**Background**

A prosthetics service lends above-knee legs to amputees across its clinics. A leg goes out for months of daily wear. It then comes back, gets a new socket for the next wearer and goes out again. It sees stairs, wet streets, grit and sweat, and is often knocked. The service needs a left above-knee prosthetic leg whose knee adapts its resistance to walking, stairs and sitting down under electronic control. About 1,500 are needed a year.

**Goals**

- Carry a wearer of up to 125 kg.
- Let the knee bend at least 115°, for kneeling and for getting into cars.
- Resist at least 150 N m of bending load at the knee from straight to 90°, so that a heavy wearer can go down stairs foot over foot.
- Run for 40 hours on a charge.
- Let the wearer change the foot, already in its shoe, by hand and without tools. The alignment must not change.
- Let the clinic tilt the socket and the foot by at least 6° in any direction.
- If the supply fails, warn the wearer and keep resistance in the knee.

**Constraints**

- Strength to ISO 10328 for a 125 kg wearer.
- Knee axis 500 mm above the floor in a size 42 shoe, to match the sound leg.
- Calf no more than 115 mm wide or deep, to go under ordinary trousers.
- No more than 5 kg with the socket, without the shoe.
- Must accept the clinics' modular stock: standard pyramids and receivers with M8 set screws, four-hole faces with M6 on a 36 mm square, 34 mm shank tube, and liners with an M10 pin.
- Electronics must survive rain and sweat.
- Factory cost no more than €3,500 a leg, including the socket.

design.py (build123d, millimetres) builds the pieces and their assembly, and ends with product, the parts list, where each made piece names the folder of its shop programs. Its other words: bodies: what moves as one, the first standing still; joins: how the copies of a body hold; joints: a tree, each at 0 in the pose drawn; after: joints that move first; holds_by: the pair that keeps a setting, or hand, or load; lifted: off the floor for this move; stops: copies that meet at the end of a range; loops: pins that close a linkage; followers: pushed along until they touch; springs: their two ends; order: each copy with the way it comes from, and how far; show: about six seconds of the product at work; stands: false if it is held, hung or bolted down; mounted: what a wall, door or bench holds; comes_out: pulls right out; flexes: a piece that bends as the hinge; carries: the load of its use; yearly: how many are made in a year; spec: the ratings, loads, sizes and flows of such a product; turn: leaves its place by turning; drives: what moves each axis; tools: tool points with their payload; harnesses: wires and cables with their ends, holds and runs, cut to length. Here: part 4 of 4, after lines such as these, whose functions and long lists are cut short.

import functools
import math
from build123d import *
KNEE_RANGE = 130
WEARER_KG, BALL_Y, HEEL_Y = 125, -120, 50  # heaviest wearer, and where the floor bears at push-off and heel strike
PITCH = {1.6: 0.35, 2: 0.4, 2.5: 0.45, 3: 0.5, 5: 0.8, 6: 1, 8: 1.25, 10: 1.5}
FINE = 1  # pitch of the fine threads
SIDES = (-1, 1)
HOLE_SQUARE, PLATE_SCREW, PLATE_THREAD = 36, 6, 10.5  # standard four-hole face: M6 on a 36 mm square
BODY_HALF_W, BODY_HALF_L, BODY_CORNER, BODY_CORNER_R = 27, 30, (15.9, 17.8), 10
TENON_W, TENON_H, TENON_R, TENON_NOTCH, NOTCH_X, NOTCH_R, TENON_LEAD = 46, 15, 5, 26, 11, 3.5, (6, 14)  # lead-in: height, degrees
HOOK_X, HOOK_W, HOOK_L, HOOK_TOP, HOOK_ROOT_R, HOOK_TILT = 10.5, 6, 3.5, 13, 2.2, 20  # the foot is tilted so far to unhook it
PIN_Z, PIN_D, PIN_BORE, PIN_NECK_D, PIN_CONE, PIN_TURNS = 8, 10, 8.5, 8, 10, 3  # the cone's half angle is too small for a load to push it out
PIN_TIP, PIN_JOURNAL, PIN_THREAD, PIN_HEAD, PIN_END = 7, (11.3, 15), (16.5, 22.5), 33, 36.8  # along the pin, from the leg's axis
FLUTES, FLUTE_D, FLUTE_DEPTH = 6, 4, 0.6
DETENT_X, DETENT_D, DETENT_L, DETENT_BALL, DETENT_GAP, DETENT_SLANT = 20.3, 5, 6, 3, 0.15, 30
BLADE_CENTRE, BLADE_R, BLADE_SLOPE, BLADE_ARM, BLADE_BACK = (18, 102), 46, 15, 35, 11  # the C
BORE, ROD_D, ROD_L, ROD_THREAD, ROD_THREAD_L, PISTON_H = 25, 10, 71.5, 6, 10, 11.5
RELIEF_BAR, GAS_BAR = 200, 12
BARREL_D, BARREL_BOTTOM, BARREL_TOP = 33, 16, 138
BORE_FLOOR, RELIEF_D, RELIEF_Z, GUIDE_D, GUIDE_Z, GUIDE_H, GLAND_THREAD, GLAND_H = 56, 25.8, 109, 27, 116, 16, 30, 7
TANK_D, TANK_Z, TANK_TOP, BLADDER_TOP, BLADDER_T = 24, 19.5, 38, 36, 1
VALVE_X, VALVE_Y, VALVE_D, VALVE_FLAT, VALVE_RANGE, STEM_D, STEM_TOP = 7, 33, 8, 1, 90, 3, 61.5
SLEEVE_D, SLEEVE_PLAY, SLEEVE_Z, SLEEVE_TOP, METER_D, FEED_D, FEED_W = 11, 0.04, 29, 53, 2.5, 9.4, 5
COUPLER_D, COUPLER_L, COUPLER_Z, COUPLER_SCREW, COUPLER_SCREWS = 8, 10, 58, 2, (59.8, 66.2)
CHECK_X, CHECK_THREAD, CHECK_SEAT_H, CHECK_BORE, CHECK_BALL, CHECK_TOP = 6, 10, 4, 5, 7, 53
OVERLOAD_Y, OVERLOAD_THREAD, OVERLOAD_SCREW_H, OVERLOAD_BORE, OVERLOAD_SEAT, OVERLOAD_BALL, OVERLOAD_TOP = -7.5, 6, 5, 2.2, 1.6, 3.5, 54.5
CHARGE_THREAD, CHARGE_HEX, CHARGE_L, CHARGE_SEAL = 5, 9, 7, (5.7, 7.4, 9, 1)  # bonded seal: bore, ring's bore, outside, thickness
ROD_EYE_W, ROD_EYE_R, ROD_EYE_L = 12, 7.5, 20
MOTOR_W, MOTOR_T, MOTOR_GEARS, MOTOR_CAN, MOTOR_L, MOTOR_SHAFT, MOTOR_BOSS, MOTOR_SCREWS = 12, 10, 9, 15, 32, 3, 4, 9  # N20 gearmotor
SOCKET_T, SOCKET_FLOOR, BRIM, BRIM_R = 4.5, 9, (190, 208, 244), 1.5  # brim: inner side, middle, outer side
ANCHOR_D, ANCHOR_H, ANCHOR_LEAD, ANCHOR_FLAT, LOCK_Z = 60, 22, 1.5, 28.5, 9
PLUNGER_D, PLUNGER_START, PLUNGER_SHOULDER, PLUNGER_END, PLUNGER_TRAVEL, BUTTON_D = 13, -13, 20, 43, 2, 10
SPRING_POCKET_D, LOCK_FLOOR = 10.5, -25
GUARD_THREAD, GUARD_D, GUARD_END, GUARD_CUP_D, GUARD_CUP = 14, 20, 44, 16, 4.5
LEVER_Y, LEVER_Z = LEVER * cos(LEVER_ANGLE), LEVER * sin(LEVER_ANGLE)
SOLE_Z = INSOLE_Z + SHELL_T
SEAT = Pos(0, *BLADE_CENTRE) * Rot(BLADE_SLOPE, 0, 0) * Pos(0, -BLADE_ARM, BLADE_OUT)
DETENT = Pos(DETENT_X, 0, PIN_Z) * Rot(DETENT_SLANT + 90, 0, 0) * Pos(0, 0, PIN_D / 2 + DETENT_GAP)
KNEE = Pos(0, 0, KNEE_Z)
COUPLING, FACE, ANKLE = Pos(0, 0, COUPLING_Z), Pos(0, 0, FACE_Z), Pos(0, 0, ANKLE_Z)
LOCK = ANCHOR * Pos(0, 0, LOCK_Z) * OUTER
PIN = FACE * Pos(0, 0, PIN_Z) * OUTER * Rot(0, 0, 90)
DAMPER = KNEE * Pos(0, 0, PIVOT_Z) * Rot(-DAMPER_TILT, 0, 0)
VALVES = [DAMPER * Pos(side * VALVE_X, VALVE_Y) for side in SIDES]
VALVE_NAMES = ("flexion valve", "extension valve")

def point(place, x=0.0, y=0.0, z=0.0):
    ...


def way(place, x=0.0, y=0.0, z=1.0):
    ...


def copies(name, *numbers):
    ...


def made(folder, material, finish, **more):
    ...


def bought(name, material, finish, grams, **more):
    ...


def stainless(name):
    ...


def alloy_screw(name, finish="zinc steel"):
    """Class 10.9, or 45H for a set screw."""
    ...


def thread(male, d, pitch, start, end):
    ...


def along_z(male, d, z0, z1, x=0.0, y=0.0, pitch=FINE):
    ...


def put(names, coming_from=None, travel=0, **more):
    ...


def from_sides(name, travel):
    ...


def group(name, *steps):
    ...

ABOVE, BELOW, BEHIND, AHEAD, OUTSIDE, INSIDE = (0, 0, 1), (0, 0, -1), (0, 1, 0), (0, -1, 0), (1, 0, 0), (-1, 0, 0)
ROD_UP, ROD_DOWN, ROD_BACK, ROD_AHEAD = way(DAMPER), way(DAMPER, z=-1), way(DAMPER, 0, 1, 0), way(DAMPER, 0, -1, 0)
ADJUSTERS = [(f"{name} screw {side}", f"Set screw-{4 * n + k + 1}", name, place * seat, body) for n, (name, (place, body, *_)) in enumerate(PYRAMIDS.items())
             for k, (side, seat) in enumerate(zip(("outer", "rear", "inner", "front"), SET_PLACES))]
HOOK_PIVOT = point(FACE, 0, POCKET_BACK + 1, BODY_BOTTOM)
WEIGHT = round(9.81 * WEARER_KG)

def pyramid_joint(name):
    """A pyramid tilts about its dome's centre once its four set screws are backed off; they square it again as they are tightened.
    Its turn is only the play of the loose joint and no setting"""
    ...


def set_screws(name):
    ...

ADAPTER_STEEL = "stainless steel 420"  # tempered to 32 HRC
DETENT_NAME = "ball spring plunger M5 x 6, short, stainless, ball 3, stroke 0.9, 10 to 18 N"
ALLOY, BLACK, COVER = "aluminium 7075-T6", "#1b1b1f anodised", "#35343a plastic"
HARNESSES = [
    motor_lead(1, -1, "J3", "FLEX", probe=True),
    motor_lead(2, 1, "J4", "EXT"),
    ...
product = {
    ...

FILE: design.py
    "yearly": 1500,
    "pieces": {
        "Socket": made("socket", "PA12", "#26262a plastic"),
        "Anchor": made("anchor", "aluminium 6061-T6", "aluminium", threads=[thread(False, GUARD_THREAD, FINE, [ANCHOR_FLAT, 0, LOCK_Z], [PLUNGER_SHOULDER - 1.5, 0, LOCK_Z])]),
        "Lock guard": made("lock_guard", "stainless steel 303", "stainless steel", threads=[along_z(True, GUARD_THREAD, ANCHOR_FLAT - 1.5, PLUNGER_SHOULDER)]),
        "Lock plunger": made("lock_plunger", "stainless steel 420", "stainless steel"),
        "Lock spring": made("lock_spring", "stainless steel 304", "stainless steel"),
        "Four-hole receiver": made("four_hole_receiver", ADAPTER_STEEL, "stainless steel"),
        "Tube receiver": made("tube_receiver", ADAPTER_STEEL, "stainless steel"),
        "Knee pyramid": made("knee_pyramid", ADAPTER_STEEL, "stainless steel"),
        "Foot pyramid": made("foot_pyramid", ADAPTER_STEEL, "stainless steel"),
        "Knee head": made("knee_head", ALLOY, "#4a4a50 anodised"),
        "Axle": made("axle", "bearing steel 100Cr6", "chrome"),
        "Magnet holder": made("magnet_holder", "aluminium 6061-T6", "aluminium"),
        "Frame": made("frame", ALLOY, "#4a4a50 anodised"),
        "Extension bumper": made("extension_bumper", "TPU", "#d9a441 plastic"),
        "Flexion stop": made("flexion_stop", "TPU", "#d9a441 plastic"),
        "Damper pin": made("damper_pin", "stainless steel 420", "stainless steel"),
        "Damper body": made("damper_body", "aluminium 6061-T6", "aluminium", threads=[
            along_z(False, GLAND_THREAD, BARREL_TOP, BARREL_TOP - GLAND_H), along_z(False, OVERLOAD_THREAD, TANK_TOP, TANK_TOP + OVERLOAD_SCREW_H + 2.5, y=OVERLOAD_Y),
            *(along_z(False, CHECK_THREAD, TANK_TOP, TANK_TOP + CHECK_SEAT_H + 2, side * CHECK_X) for side in SIDES)]),
        "Base cap": made("base_cap", ALLOY, "aluminium"),
        "Bladder": made("bladder", "rubber NBR", "black rubber"),
        "Piston": made("piston", "phosphor bronze", "bronze", threads=[along_z(False, ROD_THREAD, 0, -PISTON_H)]),
        "Piston rod": made("piston_rod", "alloy steel 42CrMo4", "chrome", threads=[along_z(True, ROD_THREAD, -1.5, -ROD_THREAD_L), along_z(True, ROD_THREAD, ROD_L + 1.5, ROD_L + ROD_THREAD_L)]),
        "Rod eye": made("rod_eye", "stainless steel 420", "stainless steel", threads=[along_z(False, ROD_THREAD, -ROD_EYE_L, ROD_THREAD_L + 1.5 - ROD_EYE_L)]),
        "Rod guide": made("rod_guide", "aluminium 6061-T6", "aluminium"),
        "Gland nut": made("gland_nut", ALLOY, "aluminium", threads=[along_z(True, GLAND_THREAD, GLAND_H, 0)]),
        "Valve sleeve": made("valve_sleeve", "phosphor bronze", "bronze"),
        "Valve core": made("valve_core", "stainless steel 420", "stainless steel"),
        "Check seat": made("check_seat", "stainless steel 303", "stainless steel", threads=[along_z(True, CHECK_THREAD, 0, CHECK_SEAT_H)]),
        "Check spring": made("check_spring", "stainless steel 304", "stainless steel"),
        "Overload screw": made("overload_screw", "stainless steel 303", "stainless steel", threads=[along_z(True, OVERLOAD_THREAD, 0, OVERLOAD_SCREW_H)]),
        "Overload spring": made("overload_spring", "stainless steel 304", "stainless steel"),
        "Valve gland": made("valve_gland", "phosphor bronze", "bronze"),
        "Servo hood": made("servo_hood", "PC-ABS V0", "black plastic"),
        "Motor plate": made("motor_plate", "stainless steel 304", "stainless steel"),
        "Main board": made("main_board", "FR4", "green"),
        "Angle board": made("angle_board", "FR4", "green"),
        "Board tray": made("board_tray", "PC-ABS V0", "black plastic"),
        "Board lid": made("board_lid", "PC-ABS V0", "black plastic"),
        "Sensor hood": made("sensor_hood", "PC", "clear"),
        "Battery tray": made("battery_tray", "PC-ABS V0", "black plastic"),
        "Battery lid": made("battery_lid", "TPU", "black plastic"),
        "Shin cover": made("shin_cover", "ASA", COVER),
        "Front panel": made("front_panel", "ASA", "#3b3b43 plastic"),
        "Knee cap": made("knee_cap", "ASA", "#2c2b30 plastic"),
        "Calf cover": made("calf_cover", "ASA", COVER),
        "Shin tube": made("shin_tube", ALLOY, BLACK),
        "Coupling upper half": made("coupling_upper", ALLOY, "aluminium", threads=[thread(False, PIN_D, PITCH[PIN_D], [BODY_HALF_W, 0, PIN_Z], [PIN_JOURNAL[1], 0, PIN_Z])]),
        "Coupling pyramid": made("coupling_pyramid", ADAPTER_STEEL, "stainless steel"),
        "Pin seat": made("pin_seat", "stainless steel 420", "stainless steel"),
        "Coupling lower half": made("coupling_lower", ALLOY, "aluminium"),
        "Surround": made("surround", "TPU", COVER),
        "Locking pin": made("locking_pin", "stainless steel 420", "stainless steel", threads=[along_z(True, PIN_D, *PIN_THREAD[::-1], pitch=PITCH[PIN_D])]),
        "Wing knob": made("wing_knob", "PA6-GF30", COVER),
        "Foot adapter": made("foot_adapter", ALLOY, BLACK),
        "Pressure plate": made("pressure_plate", "stainless steel 304", "blackened steel"),
        "Heel cushion": made("heel_cushion", "foam", "#55555a plastic"),  # firm microcellular polyurethane
        "Foot shell": made("foot_shell", "silicone", "#e3b59b plastic"),
        # The leaves come cured, drilled and proof-loaded from a composites moulder. One body weight stresses them to 300 and 415 MPa, of about 1400.
        "Main spring": bought("carbon-epoxy prosthetic foot C-spring, size 27, for 125 kg, ISO 10328", "carbon fibre laminate", "#1b1b1f plastic", 280),
        "Sole spring": bought("carbon-epoxy prosthetic foot sole leaf, size 27, for 125 kg, ISO 10328", "carbon fibre laminate", "#1b1b1f plastic", 105),
        "Liner": bought("silicone locking liner, transfemoral, 3 mm, M10 umbrella", "silicone", "#c9c9c6 plastic", 300,
                        threads=[along_z(False, 10, SOCKET_FLOOR + ANCHOR_H + 1, SOCKET_FLOOR + ANCHOR_H + 10, pitch=PITCH[10])]),
        "Liner pin": bought("liner locking pin, M10, ratchet with 7 teeth", "hardened stainless steel 420", "stainless steel", 15, threads=[along_z(True, 10, ANCHOR_H + 1, ANCHOR_H + 8, pitch=PITCH[10])]),
        "Shoe sole": bought("canvas slip-on shoe, size 42, left", "rubber", "#f2f1f5 plastic", 260, prop=True),
        "Shoe vamp": bought("canvas slip-on shoe, size 42, left", "fabric", "#b2b0bb plastic", 40, prop=True),
        "Shoe quarters": bought("canvas slip-on shoe, size 42, left", "fabric", "#a5a3af plastic", 30, prop=True),
        "Valve motor": bought("micro metal gear motor N20, 3 V, 100 rpm, encoder with leads", "steel", "zinc steel", 10.5,
                              threads=[along_z(False, 1.6, 0, -2.6, side * MOTOR_SCREWS / 2, pitch=PITCH[1.6]) for side in SIDES]),
        "Motor shaft": bought("micro metal gear motor N20, 3 V, 100 rpm, encoder with leads", "steel", "steel", 0.7),
        "Cell": bought("lithium pouch cell 103450, 3.7 V, 2 Ah, with protection board and thermistor", "lithium polymer", "aluminium", 36),
        "Charging receiver": bought("inductive charging receiver, coil 26 mm with holding magnet, 5 V 0.5 A", "ferrite", "copper", 6),
        "Vibrator": bought("coin vibrator 10 x 2.7, 3 V 70 mA, self-adhesive", "steel", "nickel", 0.9),
        "Oil thermistor": bought("thermistor probe NTC 10k, stainless sleeve 3 x 15, with leads", "stainless steel 304", "stainless steel", 0.5),
        "Bearing cup": bought("needle bearing 12 x 16 x 10, greased for life", "case-hardened sheet steel", "bright steel", 2.5),
        "Bearing needles": bought("needle bearing 12 x 16 x 10, greased for life", "bearing steel 100Cr6", "bright steel", 2.1),
        "Closed bearing cup": bought("needle bearing 12 x 16 x 10, closed end, zinc-nickel plated, greased for life", "case-hardened sheet steel", "zinc steel", 3.1),
        "Closed bearing needles": bought("needle bearing 12 x 16 x 10, closed end, zinc-nickel plated, greased for life", "bearing steel 100Cr6", "bright steel", 2.1),
        "Thrust washer": bought("polymer thrust washer 12 x 22 x 1.5", "acetal (POM)", "white plastic", 0.55),
        "Pivot seal": {"bought": "ORING 22x1.8", "material": "rubber NBR"},
        "Base bush": bought("flanged composite bush 8 x 10 x 9.5, flange 15", "bronze", "bronze", 2.8),
        "Eye bush": bought("wrapped composite bush 8 x 10 x 12", "bronze", "bronze", 2.5),
        "Guide bush": bought("wrapped composite bush 10 x 12 x 10", "bronze", "bronze", 2.6),
        "Rod seal": bought("hydraulic rod seal 10 x 18 x 5, polyurethane u-cup, 400 bar", "polyurethane rubber", "blue", 0.8),
        "Wiper": bought("rod wiper seal 10 x 16 x 3", "rubber NBR", "black rubber", 0.3),
        "Piston ring": bought("step-cut piston ring 25 x 22 x 3.1, carbon-filled PTFE, 400 bar", "PTFE", "black plastic", 0.7, flexible=True),
        "Guide band": bought("split piston guide ring 25 x 21.9 x 2.5, carbon-filled PTFE", "PTFE", "black plastic", 0.6, flexible=True),
        "Piston seal": {"bought": "ORING 17x2.65", "material": "rubber NBR"},
        "Guide seal": {"bought": "ORING 23.5x2", "material": "rubber NBR"},
        "Valve seal": {"bought": "ORING 2.8x1", "material": "rubber NBR"},
        "Gland seal": {"bought": "ORING 9x1.5", "material": "rubber NBR"},
        "Detent body": bought(DETENT_NAME, "stainless steel 303", "stainless steel", 0.5, threads=[along_z(True, DETENT_D, DETENT_L, 0, pitch=PITCH[DETENT_D])]),
        "Detent ball": bought(DETENT_NAME, "hardened stainless steel 420", "stainless steel", 0.1),
        "Valve washer": bought("ptfe washer M3, 3.2 x 7 x 0.5", "PTFE", "white plastic", 0.03),
        "Coupler": bought("slit shaft coupling 8 x 10, bores 3 and 3, 0.1 N m", ALLOY, "aluminium", 1,
                          threads=[thread(False, COUPLER_SCREW, PITCH[COUPLER_SCREW], [0, -COUPLER_D / 2, z], [0, -MOTOR_SHAFT / 2, z]) for z in COUPLER_SCREWS]),
        "Gas filler": bought(f"nitrogen charging valve M5 with sealing cap, charged to {GAS_BAR} bar", "stainless steel 303", "stainless steel", 2.5,
                             threads=[along_z(True, CHARGE_THREAD, 0, -CHARGE_L, pitch=PITCH[CHARGE_THREAD])]),
        "Filler seal": bought("bonded seal M5, 5.7 x 9 x 1, stainless ring with NBR lip", "stainless steel 316", "stainless steel", 0.2),
        "Vent": bought("waterproof acoustic vent 7.6 x 0.3, expanded PTFE membrane, self-adhesive", "PTFE", "black plastic", 0.02),
        "Load gauge": bought("foil strain gauge, full bridge 5 kilohm, encapsulated, with leads", "polyimide", "#b8741a plastic", 0.3),
        "Port ring": bought("flat sealing ring DIN 7603 5 x 9 x 1, aluminium", "aluminium", "aluminium", 0.1),
        "Bleed ring": bought("flat sealing ring DIN 7603 6 x 10 x 1, aluminium", "aluminium", "aluminium", 0.1),
        "Check ball": {"bought": "BALL 7"},
        "Overload ball": {"bought": "BALL 3.5"},
        "Magnet": {"bought": "MAGNET 12x4"},
        "Sensor magnet": bought("diametrically magnetised disc magnet 6 x 2.5", "neodymium", "nickel", 0.5),
        "Lever pin": bought("hardened dowel pin ISO 8734 8 x 36, stainless", "hardened stainless steel 420", "stainless steel", 14),
        "Angle spacer": bought("nylon spacer sleeve 2.7 x 5 x 4", "PA6", "white plastic", 0.06),
        "Motor screw": bought("countersunk screw M1.6 x 5", "stainless steel 316", "stainless steel", 0.09, threads=[along_z(True, 1.6, -0.7, -5, pitch=PITCH[1.6])]),
        "Lock dowel": stainless("ISO2338 3x20"),
        "Pyramid bolt": alloy_screw("ISO4762 M8x16"),
        "Base screw": alloy_screw("ISO4762 M3x12"),
        "Home pin": stainless("ISO2338 1.5x10"),
        "E-clip": stainless("DIN6799 7"),
        "Set screw": alloy_screw("ISO4026 M8x14"),
        "Axle screw": stainless("ISO4026 M5x8"),
        "Coupler screw": stainless("ISO4026 M2x2.5"),
        "Plate screw": alloy_screw("ISO10642 M6x16"),
        "Socket screw": alloy_screw("ISO10642 M6x20"),
        "Toe screw": stainless("ISO10642 M6x25"),
        "Toe washer": stainless("ISO7093 M6"),
        "Toe nut": stainless("ISO7040 M6"),
        "Spring bolt": alloy_screw("ISO4017 M8x30", "blackened steel"),
        "Clamp screw": stainless("ISO4762 M5x16"),
        "Motor plate screw": stainless("ISO4762 M2.5x8"),
        "Port screw": stainless("ISO7380 M5x6"),
        "Bleed screw": stainless("ISO7380 M6x8"),
        "Stop screw": stainless("ISO7380 M3x5"),
        "Tray screw": stainless("ISO7380 M3x6"),
        "Cover screw": stainless("ISO7380 M3x8"),
        "Board screw": stainless("ISO7380 M2.5x8"),
        "Angle screw": stainless("ISO7380 M2.5x10"),
        "Shell screw": stainless("TAPPING 2.9x9.5"),
    },
    "bodies": {
        "socket": ["Socket-1"],
        "lock plunger": ["Lock plunger-1"],
        "liner": ["Liner-1", "Liner pin-1"],
        "knee head": ["Knee head-1", "Knee pyramid-1", "Pyramid bolt-1", "Axle-1", "Axle screw-1", "Magnet holder-1", "Sensor magnet-1", "Lever pin-1", *copies("Thrust washer"), *copies("Pivot seal")],
        "shank": ["Frame-1", "Bearing cup-1", "Bearing needles-1", "Closed bearing cup-1", "Closed bearing needles-1",
                  "Extension bumper-1", "Flexion stop-1", *copies("Stop screw"), *copies("Clamp screw"), "Damper pin-1",
                  *copies("E-clip"), "Main board-1", "Angle board-1", "Board tray-1", "Board lid-1", "Vent-1", "Sensor hood-1", *copies("Board screw", 1, 2, 3, 4), *copies("Angle spacer"), *copies("Angle screw"),
                  "Charging receiver-1", "Vibrator-1", "Shin cover-1", "Front panel-1", "Knee cap-1", "Calf cover-1", *copies("Cover screw", *range(1, 7)), *copies("Shell screw", 1, 2, 3, 4),
                  "Battery tray-1", "Cell-1", "Battery lid-1", "Load gauge-1", *copies("Tray screw"), "Shin tube-1", "Tube receiver-1"],
        "damper": ["Damper body-1", "Base cap-1", *copies("Base bush"), "Bladder-1", *copies("Check seat"), *copies("Check ball"), *copies("Check spring"), *copies("Port ring", 1, 2, 3, 4),
                   *copies("Port screw", 1, 2, 3, 4), "Bleed ring-1", "Bleed screw-1", "Oil thermistor-1", "Rod guide-1", "Guide bush-1", "Guide seal-1", "Rod seal-1", "Gland nut-1", "Wiper-1",
                   *copies("Valve sleeve"), "Motor plate-1", *copies("Valve motor"), *copies("Motor screw", 1, 2, 3, 4), *copies("Motor plate screw"), "Servo hood-1",
                   *copies("Base screw", 1, 2, 3, 4), "Filler seal-1", "Gas filler-1", "Overload ball-1", "Overload spring-1", "Overload screw-1",
                   *(copy for name in ("Home pin", "Valve washer", "Valve gland", "Valve seal", "Gland seal") for copy in copies(name))],
        "rod": ["Piston rod-1", "Piston-1", "Piston seal-1", "Piston ring-1", "Guide band-1", "Rod eye-1", "Eye bush-1"],
        **{name: [f"Valve core-{n}", f"Coupler-{n}", f"Motor shaft-{n}", *copies("Coupler screw", 2 * n - 1, 2 * n)] for n, name in enumerate(VALVE_NAMES, 1)},
        "coupling": ["Coupling upper half-1", "Coupling pyramid-1", "Surround-1", "Detent body-1"],
        "detent": ["Detent ball-1"],
        "locking pin": ["Locking pin-1", "Wing knob-1"],
        "lower half": ["Coupling lower half-1", "Pin seat-1", *copies("Magnet"), "Four-hole receiver-2", *copies("Plate screw", 1, 2, 3, 4)],
        "ankle": ["Foot adapter-1", "Foot pyramid-1", "Pressure plate-1", *copies("Spring bolt")],
        "foot": ["Main spring-1", "Sole spring-1", *copies("Toe screw"), *copies("Toe washer"), *copies("Toe nut"), "Heel cushion-1", "Foot shell-1", "Shoe sole-1", "Shoe vamp-1", "Shoe quarters-1"],
        **{joint: [copy] for joint, copy, *_ in ADJUSTERS},
    },
    # Threadlocker holds both ends of the rod, gland nut, check seats, overload screw, and the screws that join metal to metal; it is not listed as glue
    "joins": [
        ["Anchor-1", "Socket-1", "glue"], ["Lock dowel-1", "Anchor-1", "press"],
        ["Lever pin-1", "Knee head-1", "press"], ["Knee pyramid-1", "Knee head-1", "glue"], ["Foot pyramid-1", "Foot adapter-1", "glue"],
        ["Board tray-1", "Frame-1", "glue"], ["Board lid-1", "Board tray-1", "glue"], ["Vent-1", "Board lid-1", "glue"], ["Sensor hood-1", "Frame-1", "glue"],
        ["Servo hood-1", "Damper body-1", "glue"], ["Battery lid-1", "Battery tray-1", "press"], ["Load gauge-1", "Frame-1", "glue"],
        ["Magnet holder-1", "Axle-1", "glue"], ["Sensor magnet-1", "Magnet holder-1", "glue"], ["Extension bumper-1", "Frame-1", "glue"], ["Oil thermistor-1", "Damper body-1", "glue"],
        *([copy, "Frame-1", "press"] for copy in ("Bearing cup-1", "Closed bearing cup-1")),
        *([copy, "Damper body-1", "glue"] for copy in copies("Valve sleeve")),
        *([pin, sleeve, "glue"] for pin, sleeve in zip(copies("Home pin"), copies("Valve sleeve"))),
        *([copy, "Base cap-1", "press"] for copy in copies("Base bush")),
        ["Eye bush-1", "Rod eye-1", "press"], ["Guide bush-1", "Rod guide-1", "press"], ["Rod seal-1", "Rod guide-1", "press"],
        ["Vibrator-1", "Frame-1", "glue"], ["Charging receiver-1", "Calf cover-1", "glue"], ["Front panel-1", "Shin cover-1", "glue"],
        ["Shin tube-1", "Frame-1", "clamp"], ["Tube receiver-1", "Shin tube-1", "glue"],
        ["Surround-1", "Coupling upper half-1", "snap"], ["Wing knob-1", "Locking pin-1", "overmould"],
        ["Coupling pyramid-1", "Coupling upper half-1", "glue"], *([copy, "Coupling lower half-1", "glue"] for copy in ("Pin seat-1", *copies("Magnet"))),
        ["Heel cushion-1", "Sole spring-1", "glue"],
    ],
    "joints": [
        {"name": "liner lock", "type": "slide", "on": "socket", "moves": "lock plunger", "at": point(LOCK), "axis": [-1, 0, 0], "range": [0, PLUNGER_TRAVEL]},
        {"name": "doffing", "type": "slide", "on": "socket", "moves": "liner", "at": point(LOCK), "axis": [0, 0, 1], "range": [0, 240], "comes_out": True,
         "after": {"liner lock": PLUNGER_TRAVEL}, "holds_by": "hand"},
        *pyramid_joint("socket pyramid"),
        # The wearer's hip and weight move the knee, and the oil brakes or locks it
        {"name": "knee", "type": "hinge", "on": "knee head", "moves": "shank", "at": point(KNEE), "axis": [1, 0, 0], "range": [0, KNEE_RANGE], "holds_by": "load", "lifted": True},
        {"name": "damper pivot", "type": "hinge", "on": "shank", "moves": "damper", "at": point(DAMPER), "axis": [1, 0, 0]},
        {"name": "piston", "type": "slide", "on": "damper", "moves": "rod", "at": point(DAMPER, z=GUIDE_Z), "axis": ROD_DOWN},
        *({"name": name, "type": "hinge", "on": "damper", "moves": name, "at": point(place, z=SLEEVE_TOP), "axis": ROD_UP, "range": [0, VALVE_RANGE]} for name, place in zip(VALVE_NAMES, VALVES)),
        *pyramid_joint("coupling pyramid"),
        {"name": "locking pin", "type": "screw", "on": "coupling", "moves": "locking pin", "at": point(PIN, z=BODY_HALF_W), "axis": [1, 0, 0], "pitch": PITCH[PIN_D], "range": [0, 360 * PIN_TURNS]},
        {"name": "detent", "type": "slide", "on": "coupling", "moves": "detent", "at": point(FACE * DETENT), "axis": way(DETENT), "range": [0, FLUTE_DEPTH + 0.1]},
        # With the pin out the magnets hold the foot; the wearer tips its toe down, which unhooks it, and takes it off
        {"name": "foot release", "type": "turn-slide", "on": "coupling", "moves": "lower half", "at": HOOK_PIVOT, "axis": [0, 0, -1], "about": [1, 0, 0],
         "range": {"slide": [0, TENON_H + 5], "turn": [0, HOOK_TILT]}, "comes_out": True, "lifted": True,
         "after": {"locking pin": 360 * PIN_TURNS, "foot release.turn": HOOK_TILT}, "holds_by": ["Locking pin-1", "Pin seat-1"]},
        *pyramid_joint("foot pyramid"),
        # The foot has no hinge: its spring bends along its whole length
        {"name": "foot flexure", "type": "hinge", "on": "ankle", "moves": "foot", "at": [0, *BLADE_CENTRE], "axis": [1, 0, 0], "range": [-7, 7], "flexes": "Main spring-1", "lifted": True},
    ],
    "loops": [{"between": ["rod", "knee head"], "at": point(KNEE, 0, LEVER_Y, LEVER_Z), "axis": [1, 0, 0]}],
    "stops": [
        {"joint": "knee", "at": 0, "between": ["Knee head-1", "Extension bumper-1"]}, {"joint": "knee", "at": KNEE_RANGE, "between": ["Knee head-1", "Flexion stop-1"]},
        {"joint": "liner lock", "at": 0, "between": ["Lock plunger-1", "Lock guard-1"]}, {"joint": "liner lock", "at": PLUNGER_TRAVEL, "between": ["Lock plunger-1", "Anchor-1"]},
        {"joint": "locking pin", "at": 360 * PIN_TURNS, "between": ["Locking pin-1", "Surround-1"]},
        *({"joint": name, "at": at, "between": [f"Valve core-{n}", f"Home pin-{n}"]} for n, name in enumerate(VALVE_NAMES, 1) for at in (0, VALVE_RANGE)),
    ],
    "followers": [{"joint": "detent", "between": ["Detent ball-1", "Locking pin-1"], "toward": -1}],
    "springs": [{"copy": "Lock spring-1", "from": ["socket", point(LOCK, z=LOCK_FLOOR)], "to": ["lock plunger", point(LOCK, z=PLUNGER_START)]}],
    # No motor drives the knee: the wearer swings it, and the two valves set how hard the damper brakes. The overload valve opens at 200 bar:
    # 185 N m on the straight knee, 250 at 45 degrees, 175 at 90. Nitrogen at 12 bar under the bladder keeps the cylinder full and pushes the rod out with 94 N,
    # which straightens the knee with 1.7 to 2.4 N m over those angles.
    "drives": [{"joint": name, "by": [f"Valve motor-{n}", f"Motor shaft-{n}"], "rated": 0.025, "peak": 0.1, "speed": 600} for n, name in enumerate(VALVE_NAMES, 1)],
    "tools": [{"on": "Sole spring-1", "at": [0, 0, SOLE_Z], "payload_kg": WEARER_KG}],  # the sole, under the heaviest wearer
    "harnesses": HARNESSES,
    "order": [
        group("piston", put("Piston rod-1"), put("Piston-1", ROD_DOWN, 14), put("Piston seal-1", ROD_DOWN, 10), put("Piston ring-1", ROD_DOWN, 10), put("Guide band-1", ROD_DOWN, 6)),
        group("guide", put("Rod guide-1"), put("Guide bush-1", ROD_DOWN, 14), put("Guide seal-1", ROD_DOWN, 10), put("Rod seal-1", ROD_UP, 10)),
        group("gland", put("Gland nut-1"), put("Wiper-1", ROD_UP, 8)),
        group("eye", put("Rod eye-1"), put("Eye bush-1", OUTSIDE, 16)),
        group("base", put("Base cap-1"), *from_sides("Base bush", 14), put("Filler seal-1", ROD_BACK, 6), put("Gas filler-1", ROD_BACK, 10)),
        *(group(f"sleeve {n}", put(f"Valve sleeve-{n}"), put(f"Home pin-{n}", OUTSIDE, 14)) for n in (1, 2)),
        *(group(f"valve gland {n}", put(f"Valve gland-{n}"), put(f"Valve seal-{n}", ROD_DOWN, 5), put(f"Gland seal-{n}", ROD_DOWN, 6)) for n in (1, 2)),
        *(group(name, put(f"Valve core-{n}"), put(f"Valve washer-{n}", ROD_UP, 12), put(f"@valve gland {n}", ROD_UP, 12), put(f"Coupler-{n}", ROD_UP, 16),
                put(f"Coupler screw-{2 * n - 1}", ROD_AHEAD, 8)) for n, name in enumerate(VALVE_NAMES, 1)),
        group("valves", put("Motor plate-1"), *(put([f"Valve motor-{n}", f"Motor shaft-{n}"], ROD_UP, 14) for n in (1, 2)), put(copies("Motor screw", 1, 2, 3, 4), ROD_DOWN, 14),
              *(put(f"@{name}", ROD_DOWN, 14) for name in VALVE_NAMES), put(copies("Coupler screw", 2, 4), ROD_AHEAD, 8)),
        group("head", put("Knee head-1"), put("Knee pyramid-1", ABOVE, 20), put("Pyramid bolt-1", BELOW, 40)),
        group("damper", put("Damper body-1"), *(put(f"@sleeve {n}", ROD_UP, 115) for n in (1, 2)), put("Oil thermistor-1", INSIDE, 18),
              *(put(copies(name), ROD_DOWN, 45) for name in ("Check spring", "Check ball", "Check seat")), *(put(f"Overload {name}-1", ROD_DOWN, 45) for name in ("ball", "spring", "screw")),
              put("Bladder-1", ROD_DOWN, 25), put("@base", ROD_DOWN, 14), put(copies("Base screw", 1, 2, 3, 4), ROD_DOWN, 35),
              put("@piston", ROD_UP, 45), put("@guide", ROD_UP, 85), put("@gland", ROD_UP, 70), put("@eye", ROD_UP, 14),
              put("@valves", ROD_UP, 115), put(copies("Motor plate screw"), ROD_UP, 45), put(copies("Port ring", 1, 2, 3, 4), ROD_BACK, 8), put(copies("Port screw", 1, 2, 3, 4), ROD_BACK, 10),
              put("Bleed ring-1", ROD_UP, 20), put("Bleed screw-1", ROD_UP, 25),  # after filling under vacuum, with the rod out and both valves open; the gas is charged next
              put("Servo hood-1", ROD_BACK, 25),
              put("@head", AHEAD, 30), put("Lever pin-1", OUTSIDE, 40), *from_sides("Thrust washer", 5), *from_sides("Pivot seal", 5)),
        group("tube", put("Tube receiver-1"), put("Shin tube-1", ABOVE, 25)),
        group("shin", put("Shin cover-1"), put("Front panel-1", AHEAD, 12)),
        group("calf", put("Calf cover-1"), put("Charging receiver-1", AHEAD, 60)),
        group("knob", put("Locking pin-1"), put("Wing knob-1", OUTSIDE, 10)),
        group("battery", put("Battery tray-1"), put("Cell-1", OUTSIDE, 14)),
        group("sole", put("Sole spring-1"), put("Heel cushion-1", ABOVE, 10)),
        group("coupling", put("Coupling upper half-1"), put("Coupling pyramid-1", BELOW, 42), put("Surround-1", ABOVE, 45), put(["Detent body-1", "Detent ball-1"], way(DETENT), 30)),
        group("lower half", put("Coupling lower half-1"), put(copies("Magnet"), ABOVE, 8), put("Pin seat-1", OUTSIDE, 20),
              put("Four-hole receiver-2", BELOW, 10), put(copies("Plate screw", 1, 2, 3, 4), BELOW, 40)),
        group("foot", put("Foot adapter-1"), put("Foot pyramid-1", ABOVE, 18),
              put("Main spring-1", way(SEAT, z=-1), 16), put("Pressure plate-1", way(SEAT, z=-1), 10), put(copies("Spring bolt"), way(SEAT, z=-1), 33), put("@sole", BELOW, 30),
              put(copies("Toe screw"), BELOW, 28), put(copies("Toe washer"), ABOVE, 12), put(copies("Toe nut"), ABOVE, 12),
              put("Foot shell-1", in_place="opened"),  # toe first, then stretched over the heel
              put("@lower half", ABOVE, 20), *set_screws("foot pyramid")),
        group("anchor", put("Anchor-1"), put("Lock dowel-1", ABOVE, 25)),
        group("socket", put("Socket-1"), put("@anchor", ABOVE, 250), put("Four-hole receiver-1", BELOW, 10), put(copies("Socket screw", 1, 2, 3, 4), BELOW, 45)),
        group("liner", put("Liner-1"), put("Liner pin-1", BELOW, 12)),
        put("Frame-1"), put("Load gauge-1", AHEAD, 12),
        put(["Bearing cup-1", "Bearing needles-1"], INSIDE, 14), put(["Closed bearing cup-1", "Closed bearing needles-1"], OUTSIDE, 14),
        put("Extension bumper-1", ABOVE, 35), put("Flexion stop-1", BEHIND, 40), put(copies("Stop screw"), BEHIND, 40),
        put("@damper", path=[[0, 0, 0.5], [0, 75, 0]]), put("Axle-1", INSIDE, 62), put("Axle screw-1", AHEAD, 32), put("Magnet holder-1", INSIDE, 6), put("Sensor magnet-1", INSIDE, 6),
        put("Damper pin-1", OUTSIDE, 52), put(copies("E-clip"), BEHIND, 30),
        put("@tube", BELOW, 45), put(copies("Clamp screw"), OUTSIDE, 32),
        put("Board tray-1", AHEAD, 12), put("Main board-1", AHEAD, 12), put(copies("Board screw", 1, 2, 3, 4), AHEAD, 14),
        put(copies("Angle spacer"), INSIDE, 8), put("Angle board-1", INSIDE, 8), put(copies("Angle screw"), INSIDE, 14),
        put("@battery", OUTSIDE, 10), put(copies("Tray screw"), OUTSIDE, 16), put("Battery lid-1", OUTSIDE, 6), put("Vibrator-1", INSIDE, 6), put("Sensor hood-1", INSIDE, 12),
        put("@calf", BEHIND, 55), put(copies("Cover screw", 1, 2, 3, 4), BEHIND, 40),
        put("Board lid-1", AHEAD, 12), put("Vent-1", AHEAD, 5),
        put("@shin", AHEAD, 50), put(copies("Shell screw", 1, 2, 3, 4), BEHIND, 65), put("Knee cap-1", AHEAD, 55), put(copies("Cover screw", 5, 6), AHEAD, 25),
        put("@coupling", BELOW, 20), *set_screws("coupling pyramid"),
        put("@foot", BELOW, 20, turn={"at": HOOK_PIVOT, "axis": [1, 0, 0], "angle": HOOK_TILT}),
        put("@knob", OUTSIDE, 32),
        put("@socket", ABOVE, 20), *set_screws("socket pyramid"),
        put("Lock spring-1", OUTSIDE, 70), put("Lock plunger-1", OUTSIDE, 58), put("@liner", ABOVE, 250, aside={"Lock plunger-1": [-PLUNGER_TRAVEL, 0, 0]}),
        put("Lock guard-1", OUTSIDE, 28),  # the liner's pin holds the plunger against its spring meanwhile
        put(["Shoe sole-1", "Shoe vamp-1", "Shoe quarters-1"], in_place="opened"),  # slipped on toe first
    ],
    "show": [
        {"move": {"foot flexure": 6, "knee": 15, "flexion valve": 22, **{f"socket pyramid.{axis}": 0 for axis in ("tilt", "lean", "turn")}}, "seconds": 0.5},
        {"move": {"foot flexure": -7, "knee": 0, "flexion valve": VALVE_RANGE, "extension valve": 65}, "seconds": 0.6},
        {"move": {"foot flexure": 0, "knee": 65}, "seconds": 0.7},
        {"move": {"knee": 0, "flexion valve": 22, "extension valve": VALVE_RANGE}, "seconds": 0.7},
        {"move": {"knee": 120, "flexion valve": 36}, "seconds": 1.3},
        {"move": {"knee": 0, "flexion valve": 0}, "seconds": 1.1},
        {"move": {"locking pin": 360 * PIN_TURNS, "extension valve": 0}, "seconds": 0.7},
        {"move": {"foot release.turn": HOOK_TILT}, "seconds": 0.3},
        {"move": {"foot release.slide": TENON_H + 5}, "seconds": 0.3},
        {"move": {"foot release.slide": 0}, "seconds": 0.3},
        {"move": {"foot release.turn": 0}, "seconds": 0.3},
        {"move": {"locking pin": 0}, "seconds": 0.6},
    ],
    "stands": False,
    "mounted": ["Socket-1"],  # worn on the thigh
    "carries": [{"on": ["Sole spring-1"], "newtons": WEIGHT, "way": [0, 0, 1]}],
    "spec": {
        "grams": 4100,
        "volts": 3.7,
        "run_hours": 40,
        "mates": [["Anchor-1", f"holes {HOLE_SQUARE}"], ["Coupling lower half-1", f"holes {HOLE_SQUARE}"]],
        "loads": [{"in": "Damper body-1", "bar": RELIEF_BAR}, *({"on": "Sole spring-1", "newtons": WEIGHT, "way": [0, 0, 1], "at": [0, y, SOLE_Z]} for y in (BALL_Y, HEEL_Y))],
        "flows": [{"of": "hydraulic oil", "bar": RELIEF_BAR, "in": point(DAMPER, 0, 9, z), "out": point(DAMPER, z=TANK_TOP - 2), "open": {name: VALVE_RANGE}, "shut": {name: 0}, "bore": 2}
                  for name, z in zip(VALVE_NAMES, (BORE_FLOOR + 3, GUIDE_Z - 2))],
    },
}
